**Light-seeking plant robot for a school workshop**

**Who and why**
- Design and technology groups want a class project that does a visible job: a small wheeled robot that carries a houseplant towards the light.
- Pupils build it, take it apart and repair it with hand tools. They should be able to see and trace the drive and wiring.

**Volume and cost**
- 5 robots a year.
- Materials and bought parts: no more than €90 per robot.

**What it carries**
- The workshop's clear 400 ml planter cup: foot 76 mm, lip 89 mm, height 89 mm. Its insert has a 92 mm rim standing 6 mm above the cup.
- Cup, plant and water: up to 350 g.
- A hand may lean on the cup's seat with 100 N.

**Size and mass**
- The base turns on the spot within a 180 mm circle; leaves may overhang.
- No more than 240 mm from floor to planter rim.
- No more than 900 g without planter and plant.

**Driving**
- 0.25 to 0.4 m/s on a level floor with fresh cells: fast enough to watch, slow enough not to spill.
- Crosses a 3 mm floor edge and a 1:12 ramp in both directions, fully loaded.
- Finds the brighter side by itself, wherever the light stands.
- Two hours of driving on one set of household cells. Cells are changed without tools; no chargers in the classroom.

**Environment**
- Indoors, on floors or fenced tables.
- Watering drips into the planter's seat must not reach the electronics.

## Design

**What the brief asks of the machine**

The robot may weigh 900 g and carries 350 g. I design for about 780 g, so 1,130 g or 11.1 N stands on the floor. A 1:12 ramp then needs 11.1 / 12 = 0.9 N of push. The hard cases are the 3 mm edge, which can lift a wheel, and the hand's 100 N, nine times the weight.

Five robots a year pay for no moulds. The €90 limit points to flat sheet cut by laser, hobby drive parts and very few special pieces.

**The plant over the axle**

Turning on the spot in a small circle calls for two driven wheels on a diameter, with the plant between them. Four driven wheels would double the motors and scrub sideways in every turn.

One caster would be cheapest, but the centre of mass lies about 100 mm up. A 1:12 ramp moves its line 100 / 12 = 8 mm. The cells and their holder, 153 g placed 40 mm ahead of the axle, shift the whole by only 153 × 40 / 1,130 = 5.4 mm. The robot would tip back, so there is a caster at each end, 50 mm from the axle.

The wheels are 66 × 26 mm at a track of 119 mm. The tyres' outer corners sweep a circle of 156 mm, and the cell holder's front corners one of 163 mm.

**Keeping the tyres on the floor**

Two rigid casters and two wheels rock. The rollers trail 11 mm, so once they have swung round, the leading one stands 39 mm ahead of the axle and the other 61 mm behind it. With the leading roller on a 3 mm edge, a rigid frame would lift the drive wheels 3 × 61 / 100 = 1.8 mm, and the robot would stop there.

The rear caster therefore hangs on a sprung arm, pivoted 68 mm from its swivel. At the foot of the ramp the rear roller must rise up to 61 / 12 = 5.1 mm; in that position the arm allows 6.5 mm. The spring gives 0.84 N/mm × 3.5 mm = 2.9 N at 26 mm from the pivot. With the weight of arm and caster, the roller presses on the floor with 1.3 to 1.8 N. Downward travel at the swivel is only 2.9 mm, so over a crest the arm reaches its stop and the robot tilts.

The arm and its mount are printed in PA12, since they are the two shapes that sheet can't give.

**Drive: torque against speed**

The common yellow gearmotor with a 1:120 gearbox gives 90 rpm and 0.078 N m. On a 66 mm wheel that is 0.31 m/s and 0.078 / 0.033 = 2.4 N per wheel, 4.7 N together against the ramp's 0.9 N. The same motor with a 1:48 gearbox would run at over 0.7 m/s, beyond the limit, with 40% of the torque.

To climb a 3 mm edge, the weight acts 13.7 mm from the wheel's contact point. Even with all 11.1 N on the tyres this takes 0.152 N m, against 0.156 N m from both motors at their rating. Stall torque, about 0.15 N m each, is the reserve.

Metal gearmotors with ball bearings would be stronger, but would take a large part of the budget. The plastic shaft is the price of that choice, as the check shows.

**Two clear decks instead of a shell**

Pupils should see the works, so there is no cover. Two acrylic discs of 140 mm stand 60 mm apart on brass pillars. With 40 mm pillars, the sensor plugs under the upper deck would hang lower than the top of the battery plug.

The lower deck carries everything and is 4 mm thick; I estimate 29 MPa in it under the hand's 100 N. At 3 mm this would grow by (4/3)² to about 52 MPa, too close to the 65 MPa at which acrylic breaks. The upper deck is 3 mm, because the wooden holder stiffens it.

Acrylic motor brackets hang through slots in the lower deck and clamp each gearbox between them. The gearboxes bear on the deck's underside, so the screws of the board standoffs lie there in six milled recesses.

The four pillars leave the front right open, so that a hand can reach the cells. The cost is that the cup's axis lies 5 mm outside the pillars' polygon, and one pillar is pulled when someone leans on the cup.

**A wooden seat that catches drips**

The holder is three laser-cut MDF layers of 144 mm, glued and varnished as one: a 3 mm floor, a 9 mm seat ring and a 9 mm top ring. A single milled block would need far longer on a machine. The seat's 80 mm bore leaves 2 mm around the cup's foot. The floor is unbroken inside that bore, and its screw holes lie under the glued ring.

**Cells, boards and light sensors**

Six AA cells give 9 V. Four would give 6 V when fresh and soon too little for a 5 V controller. The driver's pulse width is limited to two thirds, so the motors see 6 V. The controller is a plug-in module on a carrier board; the motor driver has a board of its own. A slide switch cuts the supply.

Three photoresistors look outward from the rim at 25, 135 and 245 degrees, tilted up 30 degrees. One sensor on a turning head would need another motor and a moving cable.

**Leads**

All motors, boards and sensors stand on the frame, so no lead crosses a joint. Motor leads rise through notches in the lower deck's rim. Sensor leads are about 200 mm long, so the top can stand beside the base while they are plugged in. Every lead ends in a plug at its board.

**Building and repairing it**

1. Caster spacers, standoffs and arm mount go on the lower deck, then the spring and the arm with its caster.
2. Brackets and boards follow, then the gearmotors, the front caster and the cell holder.
3. Sensors, pillars and wooden holder are joined to the upper deck, which is plugged in and screwed down from below.
4. The wheels are pushed on, then cup and plant go in.

Four screws release the top. Machine screws in acrylic are tightened to only 0.08 N m and kept by lock nuts or a nylon patch, because liquid thread locker crazes acrylic.

**Check against the brief**

- **Turning circle, 180 mm:** met, 163 mm over the cell holder's corners.
- **Height, 240 mm:** met, 209 mm to the insert's rim.
- **Mass, 900 g:** met, about 780 g.
- **Planter:** met; the 76 mm foot stands in an 80 mm bore.
- **Payload, 350 g:** missed for lasting use at the wheel shafts. Each wheel carries up to 5.6 N. The shaft is weakest at its 3 mm waist inside the gearbox, where an effective lever of 16 mm gives 5.6 × 16 / 2.65 mm³ = 34 MPa. Acetal yields at about 65, but lasts only to about 30 under a load that reverses with every turn, as this one does, and the shoulder beside the gear raises the stress further. The steel axles described under the hand load must therefore carry the payload too.
- **Hand load, 100 N:** missed at the wheel shafts. Each wheel takes about 50 N, and at the same waist 50 × 16 / 2.65 gives 300 MPa, far beyond acetal. The cup fits loosely and needs no pressing, but leaning on it can break a shaft. Before release, each wheel must get a steel axle in bearings fixed to the lower deck, so that the gearmotor only turns it; this will add cost, mass and perhaps some track. The model doesn't have these axles and bearings yet; its wheels still sit directly on the gearmotors' plastic shafts. The deck's 29 MPa is still to be tested.
- **Speed, 0.25 to 0.4 m/s:** to be tested. 90 rpm at 6 V on the motors gives 0.31 m/s, but the speed changes with load and falls as the cells empty.
- **Edge and ramp:** to be tested. Upward travel suffices, but torque at the motors' rating only just does, and the steel axles, bearings and splash guard will use up its 0.004 N m to spare if they add 1,130 × 0.004 / 0.152 = 30 g, so anything beyond that must come off elsewhere, for example from the wooden rings; grip, and the tilt at a crest, need a trial run.
- **Light from any side:** to be tested. The widest gap between sensors is 140 degrees.
- **Two hours:** to be tested. 4.5 W at 9 V is 0.5 A, so 1.0 Ah.
- **Household cells, changed without tools:** met; they lift 12.5 mm out of an open holder, with 31 mm free under the sensor plug above it, past loose sensor leads that a finger moves aside.
- **Drips:** to be tested; the seat's varnished floor and glue joint must hold standing water. Water poured outside the ring can still reach the open boards, which need a clear splash guard that the model doesn't have yet.
- **Visible and repairable:** met, with open sides, screws and plugs.
- **€90:** not costed. Sheet parts, hobby gearmotors and bought casters serve it, but a priced parts list, including the steel axles, bearings and splash guard, has to show it.
- **Five a year:** met; no piece needs its own mould.

Two further points remain. The wheels are held only by their push fit; this stays open until the steel axles get a screw or clip that keeps them on. Nothing senses a table's edge, so tables must be fenced.

design.py (build123d, millimetres) builds the pieces and their assembly, and ends with product, the parts list, where each made piece names the folder of its shop programs. Its other words: bodies: what moves as one, the first standing still; joins: how the copies of a body hold; joints: a tree, each at 0 in the pose drawn; holds_by: the pair that keeps a setting, or hand, or load; lifted: off the floor for this move; stops: copies that meet at the end of a range; couples: gears, screws, belts and cables; rolls: how it runs on the floor; springs: their two ends; cables: drawn only; order: each copy with the way it comes from, and how far; show: about six seconds of the product at work; along: threaded on before the wire is fixed; in_place: wound, tied or threaded where it sits; carries: the load of its use; yearly: how many are made in a year; spec: the ratings, loads, sizes and flows of such a product; drives: what moves each axis; tools: tool points with their payload. Part 1 of 2:

FILE: design.py
"""Post-Plant: a two-wheeled robot that carries a houseplant toward the light."""
import math

from build123d import *


# Wheels, bought with their tyres
WHEEL_D, TYRE_W, TRACK = 66, 26, 119
AXLE_Z = WHEEL_D / 2
TYRE_SHOULDER, TYRE_WALL, TREAD_DEPTH, TREAD_GROOVE, TREAD_BLOCKS = 5, 2.5, 1, 1.2, 20
RIM_D, BARREL_D, RIM_WALL, TYRE_STRETCH = 53, 50, 1.5, 1.2
SPOKES, SPOKE_TURN, SPOKE_ROOT, SPOKE_TIP, SPOKE_T, SPOKE_FACE = 5, 26, 14, 5.5, 3.5, 12
CAP_D, CAP_RECESS_D = 8, 14
BOSS_D, BOSS_OUT, RIB_T = 9, 5, 1.2  # back of the hub
SOCKET_GRIP = 0.05  # the moulded socket is this much under the shaft

# Decks and pillars
SHEET, DECK_D, DECK_Z = 3, 140, 44
DECK_T = 4  # a sheet thicker than the upper deck: a hand's 100 N on the cup stresses it to 29 MPa, and the plant to 2
WAIST, WHEEL_GAP, EAR_R, WAIST_R = 86, 74, 4, 5
M3, M3_HOLE, NUT_H, LOCK_NUT_H = 3, 3.4, 2.4, 4
SUNK_HEAD_D = 6.72  # ISO 10642
LOW_HEAD_D, LOW_HEAD_H, RECESS_D, RECESS_DEPTH = 6, 1.3, 6.5, 1.5
HEX_AF, PILLAR_L, PILLAR_R, PILLAR_THREAD = 5, 60, 65, 9
PILLAR_ANGLES = (49, 66, 114, 220)  # none at the front right, which leaves the cells easy to reach
SPARE_HOLE_ANGLES = (131, 270, 310, 320)  # spare holes in the lower deck, on the pillars' circle
NOTCH_W, NOTCH_R, NOTCH_ANGLE = 4, 67.5, 58  # each motor's leads rise through a notch in the rim
DECK_EYE_D, SLOT_W, SLOT_L, SLOT_X, SLOT_YS = 20, 3.4, 24, 26, (-24, -12, 0, 12, 24)  # upper deck
RIM_SLOT_L, RIM_SLOT_R, RIM_SLOT_ANGLES = 9, 64, (20, 105, 160, 185, 260, 280, 305)
DECK_TOP = DECK_Z + DECK_T
UPPER_Z = DECK_TOP + PILLAR_L

# Gearmotor, TT type: X runs toward the motor, Z along the output shaft
BOX_NOSE, BOX_BACK, BOX_H, BOX_W, BOX_WALL, BOX_CORNER = 11, 26, 22, 18, 1.5, 5
NECK_END, NECK_W, TAB_L = 37, 17, 5
CAN_D, CAN_W, CAN_END, CAP_END, CAN_WALL = 20, 15, 48, 52, 0.6
SHAFT_D, SHAFT_FLATS, SHAFT_L, SHAFT_WAIST = 5.4, 3.7, 37, 3  # the TT gearmotor's double-D shaft
MOUNT_X, MOUNT_PITCH = 20, 17.5  # the TT gearmotor's cross holes
CASE_SCREW_X, CASE_SCREW_Y, STRAP_W, STRAP_T, LUG_Y = 23, 5, 10, 1, 7.5
MODULE, PIN_X, PIN_D, PLAY = 0.5, 11, 2, 0.1  # gear train
PINION, CROWN, STAGES = 8, 31, ((10, 34), (11, 33), (11, 33))  # 118.6 to 1
MOTOR_X = WAIST / 2 - SHEET - BOX_W / 2

# Motor brackets
BRACKET_W, BRACKET_HEAD_W, BRACKET_HEAD_H, BRACKET_BELOW, SLOT_PLAY = 12, 18, 4, 13.5, 0.2
RELIEF_R = 1.2  # in the corners of the deck's slots
NUT_WINDOW_L, NUT_WINDOW_W, NUT_WINDOW_R = 11, 15, 6  # room for the upper nut and its spanner

CASTER_Y, TRAIL, CASTER_H, STEEL = 50, 11, 34, 1
ROLLER_D, ROLLER_W, ROLLER_PIN, FORK_W = 25, 13, 4, 17
PLATE, PLATE_HOLES = (38, 32), (30, 24)
RACE_R, BALL_D, BALLS, KING_PIN = 10, 3, 14, 5
CASTER_SPACER_L, STUD_L, SPACER_THREAD = DECK_Z - CASTER_H, 6, 7

# The rear caster is on a sprung arm, so that the tyres keep the floor over a 3 mm edge or a 1:12 ramp. It presses with 1.3 to 1.8 N,
# which holds the front caster down at up to 0.8 m/s2 and leaves half the weight or more on the tyres. It rises 5.6 and drops 2.9
ARM_Y, ARM_Z, ARM_W, ARM_HUB_R = -18, 31, 11.4, 5
ARM_PAD, ARM_PAD_T, RACE_ROOM = (39, 35), 3, 1.3
TAIL_L, TAIL_H, TAIL_GAP = 12, 4, 0.5
PIVOT_D, PIVOT_L, PIVOT_PLAY = 5, 12, 0.1
MOUNT_T, CHEEK_T, CHEEK_BACK, MOUNT_SCREW_Y, MOUNT_PILOT = 3, 6, 14, 10.5, (2.3, 10)
COIL_Y, COIL_D, COIL_WIRE, COIL_TURNS, COIL_FREE = 26, 7, 0.6, 6, 13.5
SPIGOT_D, SPIGOT_H = 5.2, 2.5
ARM_L, PAD_Z, MOUNT_Z = CASTER_Y - ARM_Y, CASTER_H - ARM_Z, DECK_Z - MOUNT_T - ARM_Z
COIL_L = MOUNT_Z

# Cell holder for six AA cells (IEC LR6)
CELLS, CELL_PITCH, CELL_D, CELL_L = 6, 14.5, 14.3, 50.3
HOLDER, HOLDER_Y = (89, 58, 14.5), -40
HOLDER_FLOOR, HOLDER_END, HOLDER_SIDE, HOLDER_RIB = 2, 1.5, 1, 3
HOLDER_SCREWS = (58, 24)  # countersunk, flush with the floor
BUTTON_D, BUTTON_H, EYELET_D, STRIP, TAG_L, TAG_TIP = 6, 1.2, 2.2, 0.3, 8.3, 3
SPRING_WIRE, SPRING_FOOT_R, SPRING_TIP_R = 0.6, 4.5, 2  # three turns, 1.4 N/mm
SPRING_FREE = 8.5  # free length: it presses cells of 49.2 to 50.5 with 5.4 to 7.2 N
TAPE, TAPE_X, TAPE_ABOVE = (18, 0.2, 10), 31, 8
WIRE_D, WIRE_PITCH = 1.2, 1.5
WRAP_T, WRAP_L = 0.6, 11  # tape round the leads of the front left sensor
WRAP_XS, WRAP_Y, WRAP_Z = (-35, -13), -29, 86
SLEEVE_D, SLEEVE_BORE, SHORT_SLEEVE = 6, 3.2, 2  # the holder stands clear of the caster's screw heads
HOLDER_Z = DECK_TOP + SHORT_SLEEVE
CELL_Z = HOLDER_FLOOR + CELL_D / 2
CELL_XS = [(k - (CELLS - 1) / 2) * CELL_PITCH for k in range(CELLS)]
WALL_Y = HOLDER[1] / 2 - HOLDER_END
SPRING_L = 2 * WALL_Y - BUTTON_H - CELL_L
LEAD_X, LEAD_Z = CELL_XS[-1] + TAG_L * math.cos(math.pi / 4), CELL_Z - TAG_L * math.sin(math.pi / 4)

# Wooden holder
RING_D, RING_T, TOP_BORE, SEAT_BORE = 144, 9, 102, 80
FLOOR_T, HEAD_ROOM_D = 3, 7  # the floor keeps drips off the boards and takes up the screw heads
WOOD_SCREW_R, WOOD_SCREW_ANGLES, PILOT_D, PILOT_DEPTH = 61, (90, 205, 335), 2, 5
FLOOR_Z = UPPER_Z + SHEET
SEAT_Z = FLOOR_Z + FLOOR_T
VARNISH = 0.07  # the layers are glued bare and then sealed as one against spills; each lists the coat by itself
CUP_Z = SEAT_Z + VARNISH

# Cup and basket: a thin bought planter in two parts, with rolled rims
CUP_FOOT_D, CUP_TOP_D, CUP_LIP_D, CUP_H, CUP_WALL, CUP_CORNER = 76, 85, 89, 89, 0.4, 4
BEAD_D, CUP_STEP, CUP_STEP_H = 2, 0.6, 4
BASKET_FOOT_D, BASKET_TOP_D, BASKET_COLLAR_D, BASKET_FLANGE_D = 74, 82, 88, 92
BASKET_DEPTH, BASKET_COLLAR_H, COLLAR_CORNER, SPOUT_D, SPOUT_H = 33, 6, 0.8, 17, 12
ROOT_HOLES, ROOT_HOLE_R, ROOT_HOLE_D = 6, 17, 6
BASKET_Z = CUP_Z + CUP_H - BASKET_DEPTH

# Plant. A leaf's row: reach and height of one edge, of the other, and the depth between them
PLUG_D, PLUG_H, LEAF_TURN = 70, 23, 23
PLUG_Z = BASKET_Z + CUP_WALL
UPRIGHT_LEAF = [(2, 0, 13, 0, 0), (0, 13, 13, 14, 2), (-3, 28, 9, 33, 4), (-12, 41, 2, 47, 5), (-23, 57, -8, 62, 5), (-34, 73, -22, 79, 4),
                (-40, 89, -30, 94, 3), (-42, 103, -36, 108, 2), (-43, 115, -40, 116, 1), (-44, 123, -43, 123, 0)]
ARCHING_LEAF = [(22, 0, 27, 0, 0), (28, 11, 32, 9, 3), (32, 25, 40, 21, 5), (40, 40, 48, 35, 8), (49, 52, 57, 44, 10), (58, 63, 66, 51, 10),
                (70, 69, 75, 56, 10), (86, 65, 85, 59, 16), (102, 61, 92, 52, 12), (116, 47, 97, 41, 6), (122, 30, 101, 27, 4),
                (125, 12, 107, 11, 4), (121, -4, 108, -2, 6), (113, -16, 107, -13, 9), (101, -24, 99, -17, 7), (88, -19, 90, -15, 4),
                (82, -10, 85, -9, 2), (82, -3, 84, -3, 0)]
# A root's row: radius, angle and depth under the plug
LONG_ROOT_D, LONG_ROOT = 3.6, [(17, 0, 0), (17, 0, 6), (19, 2, 18), (23, 8, 32), (28, 24, 44), (31, 55, 50), (31, 82, 42), (28, 104, 46), (20, 125, 52), (12, 165, 50), (11, 215, 41)]
SHORT_ROOT_D, SHORT_ROOT = 2.2, [(17, 0, 0), (17, 0, 6), (21, -8, 14), (29, -25, 21), (33, -50, 28), (34, -75, 35), (33, -100, 31), (27, -125, 25), (16, -150, 27), (10, -190, 36)]

# Boards: places are on the board, from its centre
PCB, PCB_CORNER, PCB_HOLE, STANDOFF_L = 1.6, 2, 3.2, 12
CONTROLLER, CONTROLLER_AT = (56, 44), (10, 13)
CONTROLLER_HOLES = [(-8, -12), (18, -12), (-16, 18), (20, 1.5)]
DRIVER, DRIVER_AT = (46, 19), (16, 46)
DRIVER_HOLES = [(-19, -5.5), (19, -5.5)]
SENSOR, SENSOR_R, SENSOR_ANGLES = (32, 10), 52, (25, 135, 245)
SENSOR_HOLES, SENSOR_SLEEVE = [(-5.5, 0), (4.5, 0)], 3  # two screws set its aim
CELL_PINS_X, CELL_PINS_PITCH, SENSOR_SOCKET_X = 13, 3.5, -13
PHOTOCELL_D, PHOTOCELL_T, PHOTOCELL_R, PHOTOCELL_TILT = 5, 2, 70.5, 30  # at the rim and tilted up, it sees from the floor to 80 degrees above it
HEADER_PITCH, HEADER_PINS, HEADER_ROWS, HEADER_H = 2.54, 15, 15.24, 8.5  # Arduino Nano
MODULE_AT, MODULE_PCB, MODULE_GAP = (5, -12), (43, 18), 2.5
SWITCH, SWITCH_AT, SWITCH_PITCH, SWITCH_THROW = (12.7, 6.7, 6.4), (23.5, 13), 4.7, 4
KNOB_H = 10  # it stands above the module and the plugs, with a fingertip's room at both ends
# A plug series: pitch, width beyond the end pins, depth, socket height, plug height, pin hole
XH, PH, MC = (2.5, 4.9, 5.8, 7, 10, 1), (2, 3.9, 4.5, 6, 8, 0.75), (3.81, 5.2, 7.2, 9, 18, 1.2)  # JST XH, JST PH, Phoenix MC
BATTERY_AT, LINK_AT, SENSOR_PLUGS_AT = (-15.5, 3), (4.75, 18), [(9.5, 11.5), (0, 11.5), (-9.5, 11.5)]
DRIVER_LINK_AT, MOTOR_PLUGS_AT = (-1.25, -5.5), [(16.5, 5), (-16.5, 5)]
LINK_SIGNALS = ("FAULT", "LEFT_AMPS", "BIN1", "BIN2", "VBAT", "GND", "AIN2", "AIN1", "SLEEP", "RIGHT_AMPS")
LINK_WIRES, PIN_L, HEADER_PIN, SWITCH_HOLE, CONTACT_GRIP = len(LINK_SIGNALS), 3.4, 0.64, 1.5, 0.04
BOARD_Z = DECK_TOP + STANDOFF_L

LOW = (Align.CENTER, Align.CENTER, Align.MIN)
HIGH = (Align.CENTER, Align.CENTER, Align.MAX)


def polar(radius, angle):
    return radius * math.cos(math.radians(angle)), radius * math.sin(math.radians(angle))


def corners(size, x=0, y=0):
    return [(x + i * size[0] / 2, y + j * size[1] / 2) for j in (-1, 1) for i in (-1, 1)]


def shifted(points, by):
    return [(x + by[0], y + by[1]) for x, y in points]


def pin_row(count, pitch, at=(0, 0)):
    return [(at[0] + (k - (count - 1) / 2) * pitch, at[1]) for k in range(count)]


def swing(y, z, to):
    """The angle at which a point of the caster arm, given from its pivot, meets the height to."""
    reach = math.hypot(y, z)
    return round(math.copysign(math.degrees(math.asin(to / reach) - math.asin(z / reach)), y), 2)


PILLARS = [polar(PILLAR_R, a) for a in PILLAR_ANGLES]
WOOD_SCREWS = [polar(WOOD_SCREW_R, a) for a in WOOD_SCREW_ANGLES]
SENSORS = [polar(SENSOR_R + x, a) for a in SENSOR_ANGLES for x, _ in SENSOR_HOLES]
FRONT_BOLTS, REAR_BOLTS = corners(PLATE_HOLES, y=-CASTER_Y), corners(PLATE_HOLES, y=CASTER_Y)
MOUNT_SCREWS = [(side * (PIVOT_L + CHEEK_T) / 2, MOUNT_SCREW_Y) for side in (1, -1)]
MOUNT_BOLTS = shifted(MOUNT_SCREWS, (0, ARM_Y))
ARM_DROP = swing(-TAIL_L, MOUNT_Z - TAIL_GAP, MOUNT_Z)
ARM_RISE = swing(ARM_L + ARM_PAD[1] / 2, PAD_Z + ARM_PAD_T, DECK_Z - ARM_Z)
HOLDER_BOLTS = corners(HOLDER_SCREWS, y=HOLDER_Y)
BOARD_BOLTS = shifted(CONTROLLER_HOLES, CONTROLLER_AT) + shifted(DRIVER_HOLES, DRIVER_AT)
BRACKET_XS = [side * (MOTOR_X + way * (BOX_W + SHEET) / 2) for side in (1, -1) for way in (1, -1)]
SWITCH_PINS = [(SWITCH_AT[0], SWITCH_AT[1] + k * SWITCH_PITCH) for k in (-1, 0, 1)]
HEADERS_AT = [(MODULE_AT[0], MODULE_AT[1] + way * HEADER_ROWS / 2) for way in (1, -1)]


# ---------------------------------------------------------------- frame

def make_lower_deck():
    with BuildPart() as deck:
        with BuildSketch() as plan:
            Circle(DECK_D / 2)
            with Locations((WAIST, 0), (-WAIST, 0)):
                Rectangle(WAIST, WHEEL_GAP, mode=Mode.SUBTRACT)
            fillet([v for v in plan.vertices() if abs(v.X) > WAIST / 2 + 1 and abs(v.Y) > 1], EAR_R)
            fillet([v for v in plan.vertices() if abs(abs(v.X) - WAIST / 2) < 0.01], WAIST_R)
            with Locations([(x, MOUNT_X) for x in BRACKET_XS]):
                Rectangle(SHEET + SLOT_PLAY, BRACKET_W + SLOT_PLAY, mode=Mode.SUBTRACT)
            with Locations([(x - math.copysign(SHEET + NUT_WINDOW_L, x) / 2, MOUNT_X) for x in BRACKET_XS[1::2]]):
                Rectangle(NUT_WINDOW_L, NUT_WINDOW_W, mode=Mode.SUBTRACT)
            fillet([v for v in plan.vertices() if abs(v.X) < BRACKET_XS[1] - NUT_WINDOW_L], NUT_WINDOW_R)
            inset = RELIEF_R / math.sqrt(2)
            with Locations([(x - math.copysign(way * ((SHEET + SLOT_PLAY) / 2 - inset), x), MOUNT_X) for x, way in zip(BRACKET_XS, (1, -1, 1, -1))]):
                with GridLocations(0, BRACKET_W + SLOT_PLAY - 2 * inset, 1, 2):
                    Circle(RELIEF_R, mode=Mode.SUBTRACT)
            spare = [polar(PILLAR_R, a) for a in SPARE_HOLE_ANGLES]
            with Locations(PILLARS + FRONT_BOLTS + MOUNT_BOLTS + HOLDER_BOLTS + BOARD_BOLTS + spare):
                Circle(M3_HOLE / 2, mode=Mode.SUBTRACT)
            for angle in (NOTCH_ANGLE, 180 - NOTCH_ANGLE):
                with Locations(polar(DECK_D / 2, angle)):
                    SlotCenterToCenter(DECK_D - 2 * NOTCH_R, NOTCH_W, rotation=angle, mode=Mode.SUBTRACT)
                fillet([v for v in plan.vertices() if math.dist((v.X, v.Y), polar(DECK_D / 2, angle)) < NOTCH_W / 2 + 0.1], 1)
        extrude(amount=DECK_T)
        # The standoffs' screws lie in flat recesses, since the gearboxes bear on this face
        with Locations(BOARD_BOLTS):
            Cylinder(RECESS_D / 2, RECESS_DEPTH, align=LOW, mode=Mode.SUBTRACT)
    return deck.part


def make_upper_deck():
    with BuildPart() as deck:
        with BuildSketch():
            Circle(DECK_D / 2)
            Circle(DECK_EYE_D / 2, mode=Mode.SUBTRACT)
            with Locations([(way * SLOT_X, y) for way in (1, -1) for y in SLOT_YS]):
                SlotOverall(SLOT_L, SLOT_W, mode=Mode.SUBTRACT)
            for angle in RIM_SLOT_ANGLES:
                with Locations(polar(RIM_SLOT_R, angle)):
                    SlotOverall(RIM_SLOT_L, SLOT_W, rotation=angle + 90, mode=Mode.SUBTRACT)
            with Locations(PILLARS + WOOD_SCREWS + SENSORS):
                Circle(M3_HOLE / 2, mode=Mode.SUBTRACT)
        extrude(amount=SHEET)
    return deck.part


def make_motor_bracket():
    """Lies in XY with its origin between the two screws."""
    with BuildPart() as bracket:
        with BuildSketch() as plan:
            with Locations((0, DECK_TOP - AXLE_Z)):
                Rectangle(BRACKET_HEAD_W, BRACKET_HEAD_H, align=(Align.CENTER, Align.MIN))
                Rectangle(BRACKET_W, DECK_TOP - AXLE_Z + BRACKET_BELOW, align=(Align.CENTER, Align.MAX))
            fillet(plan.vertices().group_by(Axis.Y)[0] + plan.vertices().group_by(Axis.Y)[-1], SHEET / 2)
            with GridLocations(0, MOUNT_PITCH, 1, 2):
                Circle(M3_HOLE / 2, mode=Mode.SUBTRACT)
        extrude(amount=SHEET)
    return bracket.part


def make_pillar():
    with BuildPart() as pillar:
        with BuildSketch():
            RegularPolygon(HEX_AF / 2, 6, major_radius=False)
        extrude(amount=PILLAR_L)
        Cylinder(M3 / 2, PILLAR_THREAD, align=LOW, mode=Mode.SUBTRACT)
        with Locations((0, 0, PILLAR_L)):
            Cylinder(M3 / 2, PILLAR_THREAD, align=HIGH, mode=Mode.SUBTRACT)
    return pillar.part


def make_caster_spacer():
    with BuildPart() as spacer:
        with BuildSketch():
            RegularPolygon(HEX_AF / 2, 6, major_radius=False)
        extrude(amount=CASTER_SPACER_L)
        Cylinder(M3 / 2, STUD_L, align=HIGH)
        chamfer(spacer.edges().sort_by(Axis.Z)[0], 0.4)
        with Locations((0, 0, CASTER_SPACER_L)):
            Cylinder(M3 / 2, SPACER_THREAD, align=HIGH, mode=Mode.SUBTRACT)
    return spacer.part


def make_standoff():
    with BuildPart() as standoff:
        with BuildSketch():
            RegularPolygon(HEX_AF / 2, 6, major_radius=False)
            Circle(M3 / 2, mode=Mode.SUBTRACT)
        extrude(amount=STANDOFF_L)
    return standoff.part


def sleeve(diameter, length):
    with BuildPart() as spacer:
        with BuildSketch():
            Circle(diameter / 2)
            Circle(SLEEVE_BORE / 2, mode=Mode.SUBTRACT)
        extrude(amount=length)
    return spacer.part


def make_short_spacer():
    return sleeve(SLEEVE_D, SHORT_SLEEVE)


def make_sensor_spacer():
    return sleeve(SLEEVE_D, SENSOR_SLEEVE)


def make_pivot_sleeve():
    return sleeve(PIVOT_D, PIVOT_L)


# ---------------------------------------------------------------- the rear caster's arm and its mount, both with their origin on the pivot

def make_caster_arm():
    """The pad stops on the deck when the caster rises, and the tail on the mount when it drops."""
    front, top, tail, ramp = ARM_L - ARM_PAD[1] / 2, PAD_Z + ARM_PAD_T, MOUNT_Z - TAIL_GAP, COIL_Y + COIL_D
    with BuildPart() as arm:
        with BuildSketch(Plane.YZ):
            Polygon((0, -ARM_HUB_R), (front - PAD_Z - ARM_HUB_R, -ARM_HUB_R), (front, PAD_Z), (front, top), (ramp + top, top), (ramp, 0), (0, 0), align=None)
            Polygon((-TAIL_L, tail), (-TAIL_L, tail - TAIL_H), polar(ARM_HUB_R, 225), polar(ARM_HUB_R, 60), (TAIL_H - TAIL_L, tail), align=None)
            Circle(ARM_HUB_R)
            Circle((PIVOT_D + PIVOT_PLAY) / 2, mode=Mode.SUBTRACT)
        extrude(amount=ARM_W / 2, both=True)
        chamfer([e for e in arm.edges().filter_by(GeomType.CIRCLE) if e.radius < ARM_HUB_R - 1], 0.4)
        with BuildSketch(Plane.XY.offset(PAD_Z)):
            with Locations((0, ARM_L)):
                RectangleRounded(*ARM_PAD, 4)
        extrude(amount=ARM_PAD_T)
        with Locations((0, ARM_L, PAD_Z)):
            Cylinder(RACE_R + 3, RACE_ROOM, align=LOW, mode=Mode.SUBTRACT)
        with Locations([(x, y, top) for x, y in corners(PLATE_HOLES, y=ARM_L)]):
            CounterSinkHole(M3_HOLE / 2, SUNK_HEAD_D / 2, ARM_PAD_T, 90)
        with Locations((0, COIL_Y)):
            Cone(SPIGOT_D / 2, SPIGOT_D / 2 - 0.5, SPIGOT_H, align=LOW)
    return arm.part


def make_arm_mount():
    width, top = PIVOT_L + 2 * CHEEK_T, MOUNT_Z + MOUNT_T
    with BuildPart() as mount:
        with BuildSketch(Plane.YZ):
            Polygon((-ARM_HUB_R, MOUNT_Z), (-ARM_HUB_R, 0), polar(ARM_HUB_R, 295), (CHEEK_BACK, 1), (CHEEK_BACK, MOUNT_Z), align=None)
            Circle(ARM_HUB_R)
            Circle(M3_HOLE / 2, mode=Mode.SUBTRACT)
        extrude(amount=width / 2, both=True)
        Box(PIVOT_L, 2 * CHEEK_BACK, 2 * MOUNT_Z, mode=Mode.SUBTRACT)
        chamfer([e for face in mount.faces().filter_by(Plane.YZ) if abs(face.center().X) < PIVOT_L / 2 + 1 for e in face.outer_wire().edges() if e.center().Z < 0], 0.5)
        with BuildSketch(Plane.XY.offset(MOUNT_Z)):
            with Locations((0, CHEEK_BACK)):
                Rectangle(width, CHEEK_BACK + ARM_HUB_R, align=(Align.CENTER, Align.MAX))
            with Locations((0, (COIL_Y - TAIL_L) / 2 + 1)):
                RectangleRounded(PIVOT_L, COIL_Y + TAIL_L + COIL_D, 2)
        extrude(amount=MOUNT_T)
        with Locations((0, COIL_Y, MOUNT_Z)):
            Cone(SPIGOT_D / 2 - 0.5, SPIGOT_D / 2, SPIGOT_H, align=HIGH)
        with Locations([(x, y, top) for x, y in MOUNT_SCREWS]):
            CounterSinkHole(MOUNT_PILOT[0] / 2, M3 / 2, MOUNT_PILOT[1], 90)
    return mount.part


def make_caster_spring():
    with BuildPart() as spring:
        with BuildSketch():
            Circle(COIL_D / 2)
            Circle(COIL_D / 2 - COIL_WIRE, mode=Mode.SUBTRACT)
        extrude(amount=COIL_L)
    return spring.part


# ---------------------------------------------------------------- wooden holder, cup and plant

def make_holder_floor():
    with BuildPart() as floor:
        with BuildSketch():
            Circle(RING_D / 2)
            with Locations(PILLARS + SENSORS):
                Circle(HEAD_ROOM_D / 2, mode=Mode.SUBTRACT)
            with Locations(WOOD_SCREWS):
                Circle(M3_HOLE / 2, mode=Mode.SUBTRACT)
        extrude(amount=FLOOR_T)
    return floor.part


def ring(bore, pilot_depth):
    with BuildPart() as part:
        with BuildSketch():
            Circle(RING_D / 2)
            Circle(bore / 2, mode=Mode.SUBTRACT)
        extrude(amount=RING_T)
        with Locations(WOOD_SCREWS):
            Cylinder(PILOT_D / 2, pilot_depth, align=LOW, mode=Mode.SUBTRACT)
    return part.part


def make_seat_ring():
    return ring(SEAT_BORE, RING_T)


def make_top_ring():
    return ring(TOP_BORE, PILOT_DEPTH)


def cup_body(inset=0):
    """The cup as a solid, or with an inset the room inside it."""
    with BuildPart() as body:
        with BuildSketch(Plane.XZ) as section:
            foot, top, lip = CUP_FOOT_D / 2 - inset, CUP_TOP_D / 2 - inset, CUP_H - CUP_WALL + inset
            step, bead = CUP_H - CUP_STEP_H + inset, (CUP_LIP_D - BEAD_D) / 2
            flange = [] if inset else [(bead, lip), (bead, CUP_H)]
            Polygon((0, inset), (foot, inset), (top - CUP_STEP, step - CUP_STEP), (top, step), (top, lip), *flange, (0, CUP_H), align=None)
            fillet(section.vertices().group_by(Axis.Y)[0].sort_by(Axis.X)[-1], CUP_CORNER - inset)
            if not inset:
                with Locations((bead, CUP_H - BEAD_D / 2)):
                    Circle(BEAD_D / 2)
        revolve(axis=Axis.Z)
    return body.part


def make_cup():
    outside, room = cup_body(), cup_body(CUP_WALL)
    with BuildPart() as cup:
        add(outside)
        add(room, mode=Mode.SUBTRACT)
    return cup.part


def basket_body(inset=0):
    """The basket as a solid, or with an inset the room inside it. Its floor lies at z = 0."""
    rim, bead = BASKET_DEPTH + BASKET_COLLAR_H, (BASKET_FLANGE_D - BEAD_D) / 2
    wall = [(SPOUT_D / 2 - 1, -SPOUT_H), (SPOUT_D / 2, 0), (BASKET_FOOT_D / 2, 0), (BASKET_TOP_D / 2, BASKET_DEPTH),
            (BASKET_COLLAR_D / 2, BASKET_DEPTH), (BASKET_COLLAR_D / 2 + 0.2, rim - CUP_WALL)]
    flange = [] if inset else [(bead, rim - CUP_WALL), (bead, rim)]
    with BuildPart() as body:
        with BuildSketch(Plane.XZ) as section:
            Polygon((0, inset - SPOUT_H), *[(r - inset, z + inset) for r, z in wall], *flange, (0, rim), align=None)
            spout, foot, collar = [level.sort_by(Axis.X)[-1] for level in section.vertices().group_by(Axis.Y)[:3]]
            fillet([spout, foot], CUP_CORNER - 1 - inset)
            fillet(collar, COLLAR_CORNER - inset)
            if not inset:
                with Locations((bead, rim - BEAD_D / 2)):
                    Circle(BEAD_D / 2)
        revolve(axis=Axis.Z)
    return body.part


def make_basket():
    outside, room = basket_body(), basket_body(CUP_WALL)
    with BuildPart() as basket:
        add(outside)
        add(room, mode=Mode.SUBTRACT)
        with PolarLocations(ROOT_HOLE_R, ROOT_HOLES):
            Cylinder(ROOT_HOLE_D / 2, 4 * CUP_WALL, mode=Mode.SUBTRACT)
    return basket.part


def make_root_plug():
    heel, stub = PLUG_D / 2 - 1.5, SPOUT_D / 2 - 1.5
    with BuildPart() as plug:
        with BuildSketch(Plane.XZ):
            with BuildLine():
                Polyline((heel - 4, PLUG_H), (0, PLUG_H), (0, 1.5 - SPOUT_H), (stub - 1, 1.5 - SPOUT_H), (stub, 0), (heel, 0))
                Spline((heel, 0), (PLUG_D / 2, 2.5), (PLUG_D / 2 + 0.5, PLUG_H * 0.4), (PLUG_D / 2, PLUG_H * 0.7), (heel - 1, PLUG_H - 3), (heel - 4, PLUG_H))
            make_face()
        revolve(axis=Axis.Z)
    return plug.part


def leaf(rows):
    """A blade folded along its midrib, lofted from its foot on the plug to its tip."""
    edges = [(Vector(s0, depth / 2, z0), Vector(s1, -depth / 2, z1)) for s0, z0, s1, z1, depth in rows]
    middles = [(a + b) / 2 for a, b in edges]
    sections = []
    for k, (a, b) in enumerate(edges):
        along = middles[min(k + 1, len(rows) - 1)] - middles[k - 1] if k else Vector(0, 0, 1)
        out = along.cross(b - a).normalized()
        rib = middles[k] + out * (b - a).length * 0.15
        sections.append(Face(Wire.make_polygon([a, rib + out * 0.8, b, rib - out * 0.8])))
    with BuildPart() as blade:
        loft(sections)
    return blade.part


def make_upright_leaf():
    return leaf(UPRIGHT_LEAF)


def make_arching_leaf():
    return leaf(ARCHING_LEAF)


def root(rows, diameter):
    with BuildPart() as part:
        with BuildLine():
            Spline([(*polar(r, a), -depth) for r, a, depth in rows], tangents=[(0, 0, -1), (0, 0, -1)])
        with BuildSketch():
            with Locations((ROOT_HOLE_R, 0)):
                Circle(diameter / 2)
        sweep()
    return part.part


def make_long_root():
    return root(LONG_ROOT, LONG_ROOT_D)


def make_short_root():
    return root(SHORT_ROOT, SHORT_ROOT_D)


# ---------------------------------------------------------------- the bought wheel: Z points outward along the axle

def double_d(play=0):
    with BuildSketch() as section:
        Circle((SHAFT_D + play) / 2)
        Rectangle(SHAFT_D + 1, SHAFT_FLATS + play, mode=Mode.INTERSECT)
    return section.sketch


def make_hub():
    half, bore, socket = TYRE_W / 2, BARREL_D / 2 - RIM_WALL, double_d(-SOCKET_GRIP)
    back, mouth, floor = SPOKE_FACE - SPOKE_T, -half - BOSS_OUT, MOTOR_X + SHAFT_L / 2 - TRACK / 2
    with BuildPart() as hub:
        with BuildSketch(Plane.XZ):
            Polygon((bore, 0), (BARREL_D / 2, 0), (BARREL_D / 2, half - RIM_WALL), (RIM_D / 2, half - RIM_WALL), (RIM_D / 2, half - 0.4),
                    (RIM_D / 2 - 0.4, half), (bore + 0.6, half), (bore, half - 0.6), align=None)
            mirror(about=Plane.XZ)
        revolve(axis=Axis.Z)
        with BuildSketch(Plane.XY.offset(back)) as star:
            with PolarLocations(0, SPOKES, SPOKE_TURN):
                Polygon((0, -SPOKE_ROOT / 2 - 2), (bore + 0.5, -SPOKE_TIP / 2), (bore + 0.5, SPOKE_TIP / 2), (0, SPOKE_ROOT / 2 + 2), align=None)
            fillet([v for v in star.vertices() if math.hypot(v.X, v.Y) < bore / 2], 3)
        extrude(amount=SPOKE_T)
        with Locations((0, 0, mouth)):
            Cylinder(BOSS_D / 2, back - mouth, align=LOW)
        for k in range(SPOKES):
            with BuildSketch(Plane.XZ.rotated((0, 0, SPOKE_TURN + k * 360 / SPOKES))):
                Polygon((BOSS_D / 2 - 1, back), (BOSS_D / 2 - 1, -8), (BOSS_D, back - 4), (bore + 0.5, back - 3), (bore + 0.5, back), align=None)
            extrude(amount=RIB_T / 2, both=True)
        with BuildSketch(Plane.XY.offset(SPOKE_FACE)):
            Circle(CAP_RECESS_D / 2)
            Circle(CAP_D / 2, mode=Mode.SUBTRACT)
            with PolarLocations(bore - 5, SPOKES, SPOKE_TURN):
                Circle(0.8)
        extrude(amount=-1.5, mode=Mode.SUBTRACT)
        # Socket for the TT gearmotor's double-D shaft, whose tip stops on its floor
        with BuildSketch(Plane.XY.offset(mouth)):
            add(socket)
        extrude(amount=floor - mouth, mode=Mode.SUBTRACT)
        chamfer(hub.faces().sort_by(Axis.Z)[0].inner_wires()[0].edges(), 0.5)
    return hub.part


def make_tyre():
    half, top, seat, lip = TYRE_W / 2, WHEEL_D / 2, (BARREL_D - TYRE_STRETCH) / 2, (RIM_D - TYRE_STRETCH) / 2
    bead = half - RIM_WALL
    with BuildPart() as tyre:
        with BuildSketch(Plane.XZ) as section:
            Polygon((seat, -bead), (lip, -bead), (lip, -half), (top, -half), (top, half), (lip, half), (lip, bead), (seat, bead), align=None)
            fillet(section.vertices().group_by(Axis.X)[-1], TYRE_SHOULDER)
            with Locations((seat - TYRE_WALL, 0)):  # hollow
                RectangleRounded(2 * (top - seat), 2 * (bead - TYRE_WALL), TYRE_WALL, mode=Mode.SUBTRACT)
            with Locations((top, -TYRE_W / 7), (top, TYRE_W / 7)):
                Rectangle(2 * TREAD_DEPTH, TREAD_GROOVE, mode=Mode.SUBTRACT)
        revolve(axis=Axis.Z)
        # Slanted grooves across both shoulders and the middle band
        step = 360 / TREAD_BLOCKS
        for turn, z, length, slant in ((step / 4, half * 0.62, half * 0.8, 25), (step * 3 / 4, -half * 0.62, half * 0.8, -25), (step / 2, 0, TYRE_W / 3, -35)):
            with Locations((0, 0, z)), PolarLocations(top, TREAD_BLOCKS, turn):
                Box(2 * TREAD_DEPTH + abs(z) / 12, TREAD_GROOVE, length, rotation=(slant, 0, 0), mode=Mode.SUBTRACT)
    return tyre.part


# ---------------------------------------------------------------- the bought gearmotor

def can_section(across, flats):
    with BuildSketch() as section:
        Circle(across / 2)
        Rectangle(across + 1, flats, mode=Mode.INTERSECT)
    return section.sketch


def add_can(across, flats, start, end, mode=Mode.ADD):
    return extrude(Plane.YZ.offset(start) * can_section(across, flats), amount=end - start, mode=mode)


def add_rod(diameter, start, end, mode=Mode.ADD):
    return extrude(Plane.YZ.offset(start) * Face(Wire.make_circle(diameter / 2)), amount=end - start, mode=mode)


def gearbox_half(side):
    inside = BOX_W / 2 - BOX_WALL
    screws = [(CASE_SCREW_X, way * CASE_SCREW_Y) for way in (1, -1)]
    mounts = [(MOUNT_X, way * MOUNT_PITCH / 2) for way in (1, -1)]
    with BuildPart() as box:
        with BuildSketch() as plan:
            with Locations((-BOX_NOSE, 0)):
                Rectangle(BOX_NOSE + BOX_BACK, BOX_H, align=(Align.MIN, Align.CENTER))
            fillet(plan.vertices().group_by(Axis.X)[0], BOX_CORNER)
        extrude(amount=BOX_W / 2, both=True)
        fillet([e for e in box.edges() if abs(e.center().Z) > inside and e.center().X < BOX_BACK - 1], 0.6)
        add_can(BOX_H - 0.2, NECK_W, BOX_BACK, NECK_END)
        with Locations((-BOX_NOSE, 0)):
            Box(TAB_L, TAB_L, 2.5, align=(Align.MAX, Align.CENTER, Align.CENTER))
        with Locations((NECK_END - 4, 0)):
            Box(3, 4, NECK_W + 3 * STRAP_T)  # the strap's hooks
        with Locations((PIN_X, 0)):
            Cylinder(2, BOX_W + 2)
        with BuildSketch():
            with Locations(((BOX_BACK - BOX_NOSE) / 2, 0)):
                RectangleRounded(BOX_NOSE + BOX_BACK - 2 * BOX_WALL, BOX_H - 2 * BOX_WALL, BOX_CORNER - BOX_WALL)
            with Locations(mounts + screws):
                Circle(2.3, mode=Mode.SUBTRACT)
        extrude(amount=inside, both=True, mode=Mode.SUBTRACT)
        add_can(CAN_D, CAN_W, BOX_BACK, NECK_END, Mode.SUBTRACT)
        add_rod(5.2, MOUNT_X, BOX_BACK, Mode.SUBTRACT)
        with Locations(mounts):
            Cylinder(M3 / 2 + PLAY, BOX_W, mode=Mode.SUBTRACT)
        Cylinder((SHAFT_D + PLAY) / 2, BOX_W, mode=Mode.SUBTRACT)
        with Locations((PIN_X, 0)):
            Cylinder(PIN_D / 2, BOX_W - 1, mode=Mode.SUBTRACT)
        with Locations((-BOX_NOSE - TAB_L / 2, 0)):
            Cylinder(1.3, BOX_W, mode=Mode.SUBTRACT)
        with Locations([(x, y, BOX_W / 2) for x, y in screws]):
            Cylinder(1.8, 2, align=HIGH, mode=Mode.SUBTRACT)
            Cylinder(0.9, BOX_W - 3, align=HIGH, mode=Mode.SUBTRACT)
        split(bisect_by=Plane.XY, keep=Keep.TOP if side > 0 else Keep.BOTTOM)
    return box.part


def make_gearbox_lid():
    return gearbox_half(1)


def make_gearbox_case():
    return gearbox_half(-1)


def make_gearbox_screw():
    with BuildPart() as screw:
        Cylinder(0.9, BOX_W - 6, align=HIGH)
        Cylinder(1.6, 1.4, align=LOW)
        with Locations((0, 0, 1.4)), PolarLocations(0, 2, angular_range=180):
            Box(2, 0.5, 1.4, mode=Mode.SUBTRACT)
    return screw.part


def make_gear_pin():
    with BuildPart() as pin:
        Cylinder(PIN_D / 2, BOX_W - 1)
    return pin.part


def teeth(count, turn=0):
    """Involute stub teeth of 20 degrees, the first centred at the angle turn."""
    pitch = MODULE * count / 2
    base, foot, tip = pitch * math.cos(math.radians(20)), pitch - 1.2 * MODULE, pitch + 0.8 * MODULE

    def half_angle(r):
        roll = math.acos(base / max(r, base))
        return math.degrees((math.pi * MODULE / 2 - PLAY) / (2 * pitch) + math.tan(math.radians(20)) - math.radians(20) - math.tan(roll) + roll)

    flank = [(r, half_angle(r)) for r in (foot, pitch, tip)]
    tooth = [(r, -a) for r, a in flank] + flank[::-1]
    return Face(Wire.make_polygon([polar(r, turn + a + k * 360 / count) for k in range(count) for r, a in tooth]))


def add_teeth(count, low, high, on_pin):
    return extrude(Pos(0, 0, low) * teeth(count, 180 + 180 / count if on_pin else 0), amount=high - low, dir=(0, 0, 1))


def make_crown_gear():
    pitch, face = MODULE * CROWN / 2, -MODULE * (PINION / 2 + 1.2)
    with BuildPart() as gear:
        with Locations((0, 0, face)):
            Cylinder(pitch + 0.8, 1.2, align=HIGH)
            Cylinder(2, BOX_W / 2 - BOX_WALL - PLAY + face, align=HIGH)
            with PolarLocations(pitch + 0.2, CROWN, 180 / CROWN):
                Box(1.2, 0.4, 1.7 * MODULE, align=LOW)
        add_teeth(STAGES[0][0], face, 1, True)
        Cylinder((PIN_D + PLAY) / 2, BOX_W, mode=Mode.SUBTRACT)
    return gear.part


def make_second_gear():
    with BuildPart() as gear:
        add_teeth(STAGES[0][1], -1.2, 0.8, False)
        add_teeth(STAGES[1][0], 0.8, 4.8, False)
        Cylinder(SHAFT_WAIST / 2 + PLAY, BOX_W, mode=Mode.SUBTRACT)
    return gear.part


def make_third_gear():
    with BuildPart() as gear:
        with Locations((0, 0, 1 + PLAY)):
            Cylinder(1.8, 2, align=LOW)
        add_teeth(STAGES[1][1], 2.8, 4.6, True)
        add_teeth(STAGES[2][0], 4.6, BOX_W / 2 - BOX_WALL - PLAY, True)
        Cylinder((PIN_D + PLAY) / 2, BOX_W, mode=Mode.SUBTRACT)
    return gear.part


def make_output_shaft():
    inside, flats = BOX_W / 2 - BOX_WALL - PLAY, double_d()
    with BuildPart() as shaft:
        extrude(flats, amount=SHAFT_L / 2, both=True)
        Cylinder(SHAFT_D / 2, BOX_W + 2)
        Cylinder(SHAFT_D, 2 * inside, mode=Mode.SUBTRACT)
        Cylinder(SHAFT_WAIST / 2, 2 * inside)
        with Locations((0, 0, -inside)):
            Cylinder(SHAFT_D / 2 + 0.8, 2.5, align=LOW)
        with Locations((0, 0, -1.2 - PLAY)):
            Cylinder(SHAFT_WAIST / 2 + 0.6, 1, align=HIGH)
        add_teeth(STAGES[2][1], 4.8 + PLAY, inside, False)
        with Locations((0, 0, SHAFT_L / 2), (0, 0, -SHAFT_L / 2)):
            Cylinder(0.9, 10, mode=Mode.SUBTRACT)
    return shaft.part


def make_motor_can():
    """The steel can with its two magnets and the front bush."""
    with BuildPart() as can:
        add_can(CAN_D, CAN_W, BOX_BACK, CAN_END)
        add_rod(5, BOX_BACK - BOX_WALL, BOX_BACK)
        add_rod(CAN_W - 2 * CAN_WALL, BOX_BACK + CAN_WALL, CAN_END, Mode.SUBTRACT)
        add_can(CAN_D - 2 * CAN_WALL, CAN_W - 2 * CAN_WALL, CAN_END - 6, CAN_END, Mode.SUBTRACT)
        add_rod(PIN_D + PLAY, 0, CAN_END, Mode.SUBTRACT)
    return can.part


def make_motor_cap():
    with BuildPart() as cap:
        add_can(CAN_D, CAN_W, CAN_END, CAP_END)
        add_rod(CAN_W / 2, CAP_END, CAP_END + 1)
        add_rod(CAN_W / 2, CAN_END, CAP_END - 1, Mode.SUBTRACT)
        add_rod(PIN_D + PLAY, CAN_END, CAP_END + 0.5, Mode.SUBTRACT)
        with Locations((CAP_END, LUG_Y), (CAP_END, -LUG_Y)):
            Box(3, 2, 0.4, align=(Align.MIN, Align.CENTER, Align.CENTER))  # solder lugs
    return cap.part


def make_motor_rotor():
    """Shaft, pinion, three-pole armature and commutator."""
    tip, pinion = PIN_X + MODULE * CROWN / 2 - 1.5, teeth(PINION, -90)
    with BuildPart() as rotor:
        with BuildSketch(Plane.YZ.offset(BOX_BACK + 4)):
            Circle(CAN_W / 2 - 1)
            with PolarLocations(CAN_W / 2 - 1, 3):
                Rectangle(5, 1.5, mode=Mode.SUBTRACT)
        extrude(amount=11)
        add_rod(PIN_D, tip, CAP_END + 0.4)
        add_rod(4, BOX_BACK + CAN_WALL + PLAY, CAP_END - 1 - PLAY)
        extrude(Plane.YZ.offset(tip) * pinion, amount=3.5, dir=(1, 0, 0))
    return rotor.part


def make_motor_strap():
    def outline(grow):
        half = [(NECK_END - 8, NECK_W / 2 + grow), (NECK_END + 1, NECK_W / 2 + grow), (NECK_END + 4, CAN_W / 2 + grow),
                (CAP_END, CAN_W / 2 + grow), (CAP_END + 1 + grow, CAN_W / 2 - 1)]
        return [(x, -z) for x, z in half] + half[::-1]

    with BuildPart() as strap:
        with BuildSketch(Plane.XZ):
            Polygon(*outline(STRAP_T), align=None)
            Polygon(*outline(0), align=None, mode=Mode.SUBTRACT)
        extrude(amount=STRAP_W / 2, both=True)
        with Locations((NECK_END - 3.5, 0)):
            Box(4, 5, 2 * NECK_W, mode=Mode.SUBTRACT)
    return strap.part


# ---------------------------------------------------------------- the bought caster: it stands on z = 0 and trails toward -Y

def make_caster_plate():
    under, crown = CASTER_H - STEEL, CASTER_H - BALL_D
    with BuildPart() as plate:
        with BuildSketch(Plane.XY.offset(under)):
            RectangleRounded(*PLATE, 3)
            Circle(RACE_R + 3, mode=Mode.SUBTRACT)
            with Locations(corners(PLATE_HOLES)):
                Circle(M3_HOLE / 2, mode=Mode.SUBTRACT)
        extrude(amount=STEEL)
        with BuildSketch(Plane.XZ):  # pressed race and king pin
            race = [(RACE_R + 3, under), (RACE_R + 2, under), (RACE_R + 1, CASTER_H), (RACE_R - 1, CASTER_H), (RACE_R - 2, under), (KING_PIN, under)]
            head = crown - STEEL - PLAY
            Polygon(*race, (KING_PIN / 2, under), (KING_PIN / 2, head), (KING_PIN, head), (KING_PIN, head - 1), (0, head - 1), (0, CASTER_H + 1),
                    (KING_PIN - 1, CASTER_H + 1), *[(r, z + STEEL) for r, z in race[::-1]], align=None)
        revolve(axis=Axis.Z)
    return plate.part


def make_caster_balls():
    with BuildPart() as balls:
        with Locations((0, 0, CASTER_H - BALL_D / 2)):
            Torus(RACE_R, 0.4)
            with PolarLocations(RACE_R, BALLS, 7):
                Sphere(BALL_D / 2)
    return balls.part


def make_caster_fork():
    crown, axle = CASTER_H - BALL_D, (-TRAIL, ROLLER_D / 2)
    with BuildPart() as fork:
        with BuildSketch(Plane.YZ):
            Polygon((-TRAIL - 0.5, crown), (-TRAIL - 3.5, axle[1] + 0.5), (-TRAIL + 2, axle[1] - 2.8), (RACE_R - 2, crown - 8), (RACE_R, crown), align=None)
            with Locations(axle):
                Circle(3.6)
        extrude(amount=FORK_W / 2, both=True)
        fillet(fork.edges().filter_by(Axis.Y).group_by(Axis.Z)[-1], 2 * STEEL)
        with BuildSketch(Plane.XZ) as gap:
            Rectangle(FORK_W - 2 * STEEL, crown - STEEL, align=(Align.CENTER, Align.MIN))
            fillet(gap.vertices().group_by(Axis.Y)[-1], STEEL)
        extrude(amount=ROLLER_D, both=True, mode=Mode.SUBTRACT)
        with Locations((0, 0, crown - STEEL)):
            Cylinder(RACE_R + 3, STEEL + 1.5, align=LOW)
        with Locations((0, 0, crown)):
            Cylinder(RACE_R + 2, 2, align=LOW, mode=Mode.SUBTRACT)
            Cylinder((KING_PIN + PLAY) / 2, 2 * STEEL, mode=Mode.SUBTRACT)
        with Locations(Location((0, *axle), (0, 90, 0))):
            Cylinder(ROLLER_PIN / 2, FORK_W, mode=Mode.SUBTRACT)
    return fork.part


def make_caster_rivet():
    with BuildPart() as rivet:
        Cylinder(ROLLER_PIN / 2 + 0.8, FORK_W + 2.4)
        fillet(rivet.edges().filter_by(GeomType.CIRCLE), 1)
        Cylinder(ROLLER_PIN, FORK_W, mode=Mode.SUBTRACT)
        Cylinder(ROLLER_PIN / 2, FORK_W)
    return rivet.part


def make_caster_roller():
    with BuildPart() as roller:
        Cylinder(ROLLER_D / 2, ROLLER_W)
        fillet(roller.edges().filter_by(GeomType.CIRCLE), 2)
        with Locations((0, 0, ROLLER_W / 2), (0, 0, -ROLLER_W / 2)):
            Cylinder(ROLLER_D / 4, 2, mode=Mode.SUBTRACT)
        Cylinder(ROLLER_PIN / 2 + 1.5, FORK_W - 2 * STEEL - 0.4)
        Cylinder((ROLLER_PIN + PLAY) / 2, FORK_W, mode=Mode.SUBTRACT)
    return roller.part


# ---------------------------------------------------------------- the bought cell holder

def make_cell_holder():
    with BuildPart() as holder:
        Box(*HOLDER, align=LOW)
        fillet(holder.edges().filter_by(Axis.Z), 1)
        with Locations((0, 0, HOLDER_FLOOR)):
            Box(HOLDER[0] - 2 * HOLDER_SIDE, 2 * WALL_Y, HOLDER[2], align=LOW, mode=Mode.SUBTRACT)
            with GridLocations(CELL_PITCH, 0, CELLS - 1, 1):
                Box(1.2, HOLDER_SCREWS[1] - 8, HOLDER_RIB, align=LOW)
        with Locations([(x, y, HOLDER_FLOOR) for x, y in corners(HOLDER_SCREWS)]):
            CounterSinkHole(M3_HOLE / 2, SUNK_HEAD_D / 2, HOLDER_FLOOR, 90)
        front = CELL_XS[0::2] + CELL_XS[-1:]
        for way, eyelets, hooks in ((1, front, CELL_XS[1:-1:2]), (-1, CELL_XS[1::2], CELL_XS[0::2])):
            with BuildSketch(Plane.XZ.offset(way * WALL_Y)):
                with Locations([(x, CELL_Z) for x in eyelets]):
                    Circle(EYELET_D / 2)
                with Locations([(x + 6, CELL_Z) for x in hooks]):
                    Rectangle(2, 4)
                if way < 0:
                    with Locations((LEAD_X, LEAD_Z), (-LEAD_X, LEAD_Z)):
                        Circle(1)
            extrude(amount=way * HOLDER_END, mode=Mode.SUBTRACT)
    return holder.part

def eyelet(tag):
    """Z points from the wall's inner face toward the cell. The spring's eye is riveted under the button."""
    with BuildPart() as part:
        with Locations((0, 0, BUTTON_H)):
            Cylinder(BUTTON_D / 2, STRIP, align=HIGH)
            Cylinder(EYELET_D / 2, BUTTON_H + HOLDER_END + STRIP, align=HIGH)
        with Locations((0, 0, -HOLDER_END)):
            with PolarLocations(1.7, 4, 15):
                Cylinder(1, STRIP, align=HIGH)
            Cylinder(EYELET_D / 2 - STRIP, 2, mode=Mode.SUBTRACT)
        if tag:  # solder tag
            Cylinder(BUTTON_D / 2, STRIP, align=LOW)
            Box(TAG_L, 1.4, STRIP, align=(Align.MIN, Align.CENTER, Align.MIN))
            with Locations((TAG_L, 0)):
                Box(STRIP, 1.4, TAG_TIP, align=LOW)
    return part.part


def make_contact_eyelet():
    return eyelet(False)


def make_terminal_eyelet():
    return eyelet(True)


def contact_spring(seat, eye_x):
    """A conical coil, pressed from its free length to the cell's end; its tail ends in an eye round an eyelet."""
    r, top = SPRING_WIRE / 2, SPRING_L
    with BuildPart() as spring:
        with BuildSketch(Plane.XZ):
            Polygon((SPRING_FOOT_R - r, seat), (SPRING_FOOT_R + r, seat), (SPRING_FOOT_R + r, BUTTON_H), (SPRING_TIP_R + r, top),
                    (SPRING_TIP_R - r, top), (SPRING_FOOT_R - r, BUTTON_H), align=None)
        revolve(axis=Axis.Z)
        with BuildSketch(Plane.XY.offset(seat)):
            with Locations(((SPRING_FOOT_R + eye_x) / 2, 0)):
                Rectangle(abs(eye_x - SPRING_FOOT_R), SPRING_WIRE)
            with Locations((eye_x, 0)):
                Circle(EYELET_D / 2 + SPRING_WIRE)
                Circle(EYELET_D / 2, mode=Mode.SUBTRACT)
        extrude(amount=BUTTON_H - STRIP - seat)
    return spring.part


def make_link_spring():
    return contact_spring(0, CELL_PITCH)


def make_end_spring():
    return contact_spring(STRIP, 0)


def make_tape_tab():
    with BuildPart() as tape:
        Box(*TAPE, align=(Align.CENTER, Align.MIN, Align.MAX))
        fillet(tape.edges().filter_by(Axis.Y).group_by(Axis.Z)[-1], 3)
    return tape.part


def make_tape_wrap():
    with BuildPart() as wrap:
        with BuildSketch(Plane.YZ):
            SlotCenterToCenter(2 * WIRE_PITCH, WIRE_D + 2 * WRAP_T, rotation=90)
            SlotCenterToCenter(2 * WIRE_PITCH, WIRE_D, rotation=90, mode=Mode.SUBTRACT)
        extrude(amount=WRAP_L / 2, both=True)
    return wrap.part


def make_cell():
    with BuildPart() as cell:
        Cylinder(CELL_D / 2, CELL_L - 1.2, align=LOW)
        chamfer(cell.edges().filter_by(GeomType.CIRCLE), 0.4)
        Cylinder(2.55, CELL_L, align=LOW)
    return cell.part


# ---------------------------------------------------------------- boards and what is soldered in

def board(size, screws, pins):
    with BuildPart() as part:
        with BuildSketch():
            RectangleRounded(*size, PCB_CORNER)
            with Locations(screws):
                Circle(PCB_HOLE / 2, mode=Mode.SUBTRACT)
            for places, diameter in pins:
                with Locations(places):
                    Circle(diameter / 2, mode=Mode.SUBTRACT)
        extrude(amount=PCB)
    return part.part


def make_controller_board():
    return board(CONTROLLER, CONTROLLER_HOLES, [
        *[(pin_row(HEADER_PINS, HEADER_PITCH, at), 1) for at in HEADERS_AT],
        *[(pin_row(3, PH[0], at), PH[5]) for at in SENSOR_PLUGS_AT],
        (pin_row(2, MC[0], BATTERY_AT), MC[5]), (pin_row(LINK_WIRES, XH[0], LINK_AT), XH[5]), (SWITCH_PINS, SWITCH_HOLE)])


def make_driver_board():
    return board(DRIVER, DRIVER_HOLES, [(pin_row(LINK_WIRES, XH[0], DRIVER_LINK_AT), XH[5]), *[(pin_row(2, XH[0], at), XH[5]) for at in MOTOR_PLUGS_AT]])


def make_sensor_board():
    return board(SENSOR, SENSOR_HOLES, [([(CELL_PINS_X, way * CELL_PINS_PITCH / 2) for way in (1, -1)], 0.8),
                                        ([(SENSOR_SOCKET_X, k * PH[0]) for k in (-1, 0, 1)], PH[5])])


def make_photocell():
    """Its legs are bent, so that it looks outward past the board's end, and up; the board hangs upside down."""
    leg, bend = 0.5, 1.5
    face = Plane(origin=(PHOTOCELL_R - SENSOR_R - CELL_PINS_X, 0, bend - PHOTOCELL_T / 2), x_dir=(0, 1, 0), z_dir=Vector(1, 0, 0).rotate(Axis.Y, PHOTOCELL_TILT))
    with BuildPart() as cell:
        with BuildSketch(face):
            Circle(PHOTOCELL_D / 2)
            Rectangle(PHOTOCELL_D + 1, PHOTOCELL_D - 0.8, mode=Mode.INTERSECT)
        extrude(amount=-PHOTOCELL_T)
        with Locations([(0, way * CELL_PINS_PITCH / 2, bend) for way in (1, -1)]):
            Box(leg, leg, bend + PCB + 1, align=HIGH)
            Box(face.origin.X - PHOTOCELL_T / 2, leg, leg, align=(Align.MIN, Align.CENTER, Align.MAX))
    return cell.part


def plug_section(series, poles, grip=0):
    """The plug's outline, with the rib that keys it."""
    pitch, ends, depth = series[:3]
    with BuildSketch() as section:
        Rectangle((poles - 1) * pitch + ends - 1.6 + grip, depth - 1.6 + grip)
        Rectangle(1.2, depth / 2, align=(Align.CENTER, Align.MAX))
    return section.sketch


def socket(series, poles):
    pitch, ends, depth, height, _, hole = series
    pocket = Pos(0, 0, 1.5) * plug_section(series, poles)
    with BuildPart() as part:
        Box((poles - 1) * pitch + ends, depth, height, align=LOW)
        extrude(pocket, amount=height, mode=Mode.SUBTRACT)
        with Locations(pin_row(poles, pitch)):
            Box(hole * 0.64, hole * 0.64, PIN_L, align=HIGH)
    return part.part


def plug(series, poles):
    pitch, ends, depth, height, top, _ = series
    body = Pos(0, 0, 1.5) * plug_section(series, poles, CONTACT_GRIP)
    with BuildPart() as part:
        extrude(body, amount=height - 1)
        with Locations((0, 0, top)):
            Box((poles - 1) * pitch + ends, depth - 1, top - height - 0.5, align=HIGH)
            with Locations(pin_row(poles, pitch)):
                Box(0.75 * pitch, 0.75 * pitch, 1, align=HIGH, mode=Mode.SUBTRACT)
    return part.part


def make_battery_socket():
    return socket(MC, 2)


def make_battery_plug():
    return plug(MC, 2)


def make_link_socket():
    return socket(XH, LINK_WIRES)


def make_link_plug():
    return plug(XH, LINK_WIRES)


def make_motor_socket():
    return socket(XH, 2)


def make_motor_plug():
    return plug(XH, 2)


def make_sensor_socket():
    return socket(PH, 3)


def make_sensor_plug():
    return plug(PH, 3)


def make_header():
    with BuildPart() as header:
        Box(HEADER_PINS * HEADER_PITCH, HEADER_PITCH, HEADER_H, align=LOW)
        with Locations(pin_row(HEADER_PINS, HEADER_PITCH)):
            Box(HEADER_PIN, HEADER_PIN, PIN_L, align=HIGH)
            with Locations((0, 0, HEADER_H)):
                Box(HEADER_PIN - CONTACT_GRIP, HEADER_PIN - CONTACT_GRIP, 6.5, align=HIGH, mode=Mode.SUBTRACT)
        with Locations([(x, way * HEADER_PITCH / 2, 3) for x, _ in pin_row(HEADER_PINS - 1, HEADER_PITCH) for way in (1, -1)]):
            Box(0.6, 0.6, HEADER_H, align=LOW, mode=Mode.SUBTRACT)
    return header.part


def make_controller_module():
    """Arduino Nano; z = 0 is the top of the headers that it is plugged into."""
    with BuildPart() as module:
        with GridLocations(0, HEADER_ROWS, 1, 2):
            Box(HEADER_PINS * HEADER_PITCH, HEADER_PITCH, MODULE_GAP, align=LOW)
        with Locations((0, 0, -6)), GridLocations(HEADER_PITCH, HEADER_ROWS, HEADER_PINS, 2):
            Box(HEADER_PIN, HEADER_PIN, 6 + MODULE_GAP + PCB + 1, align=LOW)
        with Locations((0, 0, MODULE_GAP)):
            Box(*MODULE_PCB, PCB, align=LOW)
        with Locations((0, 0, MODULE_GAP + PCB)):
            with Locations((3 - MODULE_PCB[0] / 2, 0)):
                Box(9, 7.5, 4, align=LOW)  # USB socket
            with Locations((-3, 0)):
                Box(7, 7, 1, rotation=(0, 0, 45), align=LOW)  # processor
            with Locations((7, 0)):
                Box(3.5, 6, 2, align=LOW)  # reset button
    return module.part


def make_switch_case():
    with BuildPart() as case:
        Box(*SWITCH, align=LOW)
        with Locations((0, 0, SWITCH[2])):
            Box(4 + SWITCH_THROW, 4 + PLAY, 2, align=HIGH, mode=Mode.SUBTRACT)
        with Locations((0, 0, SWITCH[2] - 1)):
            Box(SWITCH[0] - 1, SWITCH[1] - 1, 2 + PLAY, align=HIGH, mode=Mode.SUBTRACT)
        with Locations(pin_row(3, SWITCH_PITCH)):
            Box(1.2, 0.6, PIN_L, align=HIGH)
    return case.part


def make_switch_slider():
    with BuildPart() as slider:
        with Locations((0, 0, SWITCH[2] - 3 - PLAY)):
            Box(6, SWITCH[1] - 1 - PLAY, 2, align=LOW)
            Box(4, 4, 3 + PLAY + KNOB_H, align=LOW)
    return slider.part


# ---------------------------------------------------------------- standard fasteners

def pan_screw(length, diameter=M3):
    with BuildPart() as screw:
        Cylinder(diameter / 2 + 1.3, 2.4, align=LOW)
        fillet(screw.edges().sort_by(Axis.Z)[-1], 1.3)
        Cylinder(diameter / 2, length, align=HIGH)
        chamfer(screw.edges().sort_by(Axis.Z)[0], 0.35)
        with Locations((0, 0, 2.4)), PolarLocations(0, 2, angular_range=180):
            Box(2.8, 0.7, 2.8, mode=Mode.SUBTRACT)
    return screw.part


def socket_screw(length, head_d, top_d, head_h):
    with BuildPart() as screw:
        Cylinder(M3 / 2, length, align=HIGH)
        chamfer(screw.edges().sort_by(Axis.Z)[0], 0.35)
        with BuildSketch(Plane.XZ):
            Polygon((0, 0), (head_d / 2, 0), (head_d / 2, head_h / 3), (top_d / 2, head_h), (0, head_h), align=None)
        revolve(axis=Axis.Z)
        with BuildSketch(Plane.XY.offset(head_h)):
            RegularPolygon(1, 6, major_radius=False)
        extrude(amount=-1, mode=Mode.SUBTRACT)
    return screw.part


def sunk_screw(length):
    head = (SUNK_HEAD_D - M3) / 2
    with BuildPart() as screw:
        Cylinder(M3 / 2, length, align=HIGH)
        chamfer(screw.edges().sort_by(Axis.Z)[0], 0.35)
        Cone(M3 / 2, SUNK_HEAD_D / 2, head, align=HIGH)
        with BuildSketch():
            RegularPolygon(1, 6, major_radius=False)
        extrude(amount=-1.1, mode=Mode.SUBTRACT)
    return screw.part


def button_screw(length):
    return socket_screw(length, 5.7, 2.8, 1.65)


def make_lock_nut():
    with BuildPart() as nut:
        with BuildSketch():
            RegularPolygon(2.75, 6, major_radius=False)
        extrude(amount=NUT_H)
        with Locations((0, 0, NUT_H)):
            Cone(2.6, 2.2, LOCK_NUT_H - NUT_H, align=LOW)
        Cylinder(M3 / 2, LOCK_NUT_H, align=LOW, mode=Mode.SUBTRACT)
    return nut.part


# ---------------------------------------------------------------- places

def frame_at(origin, x_dir, z_dir):
    return Plane(origin=origin, x_dir=x_dir, z_dir=z_dir).location
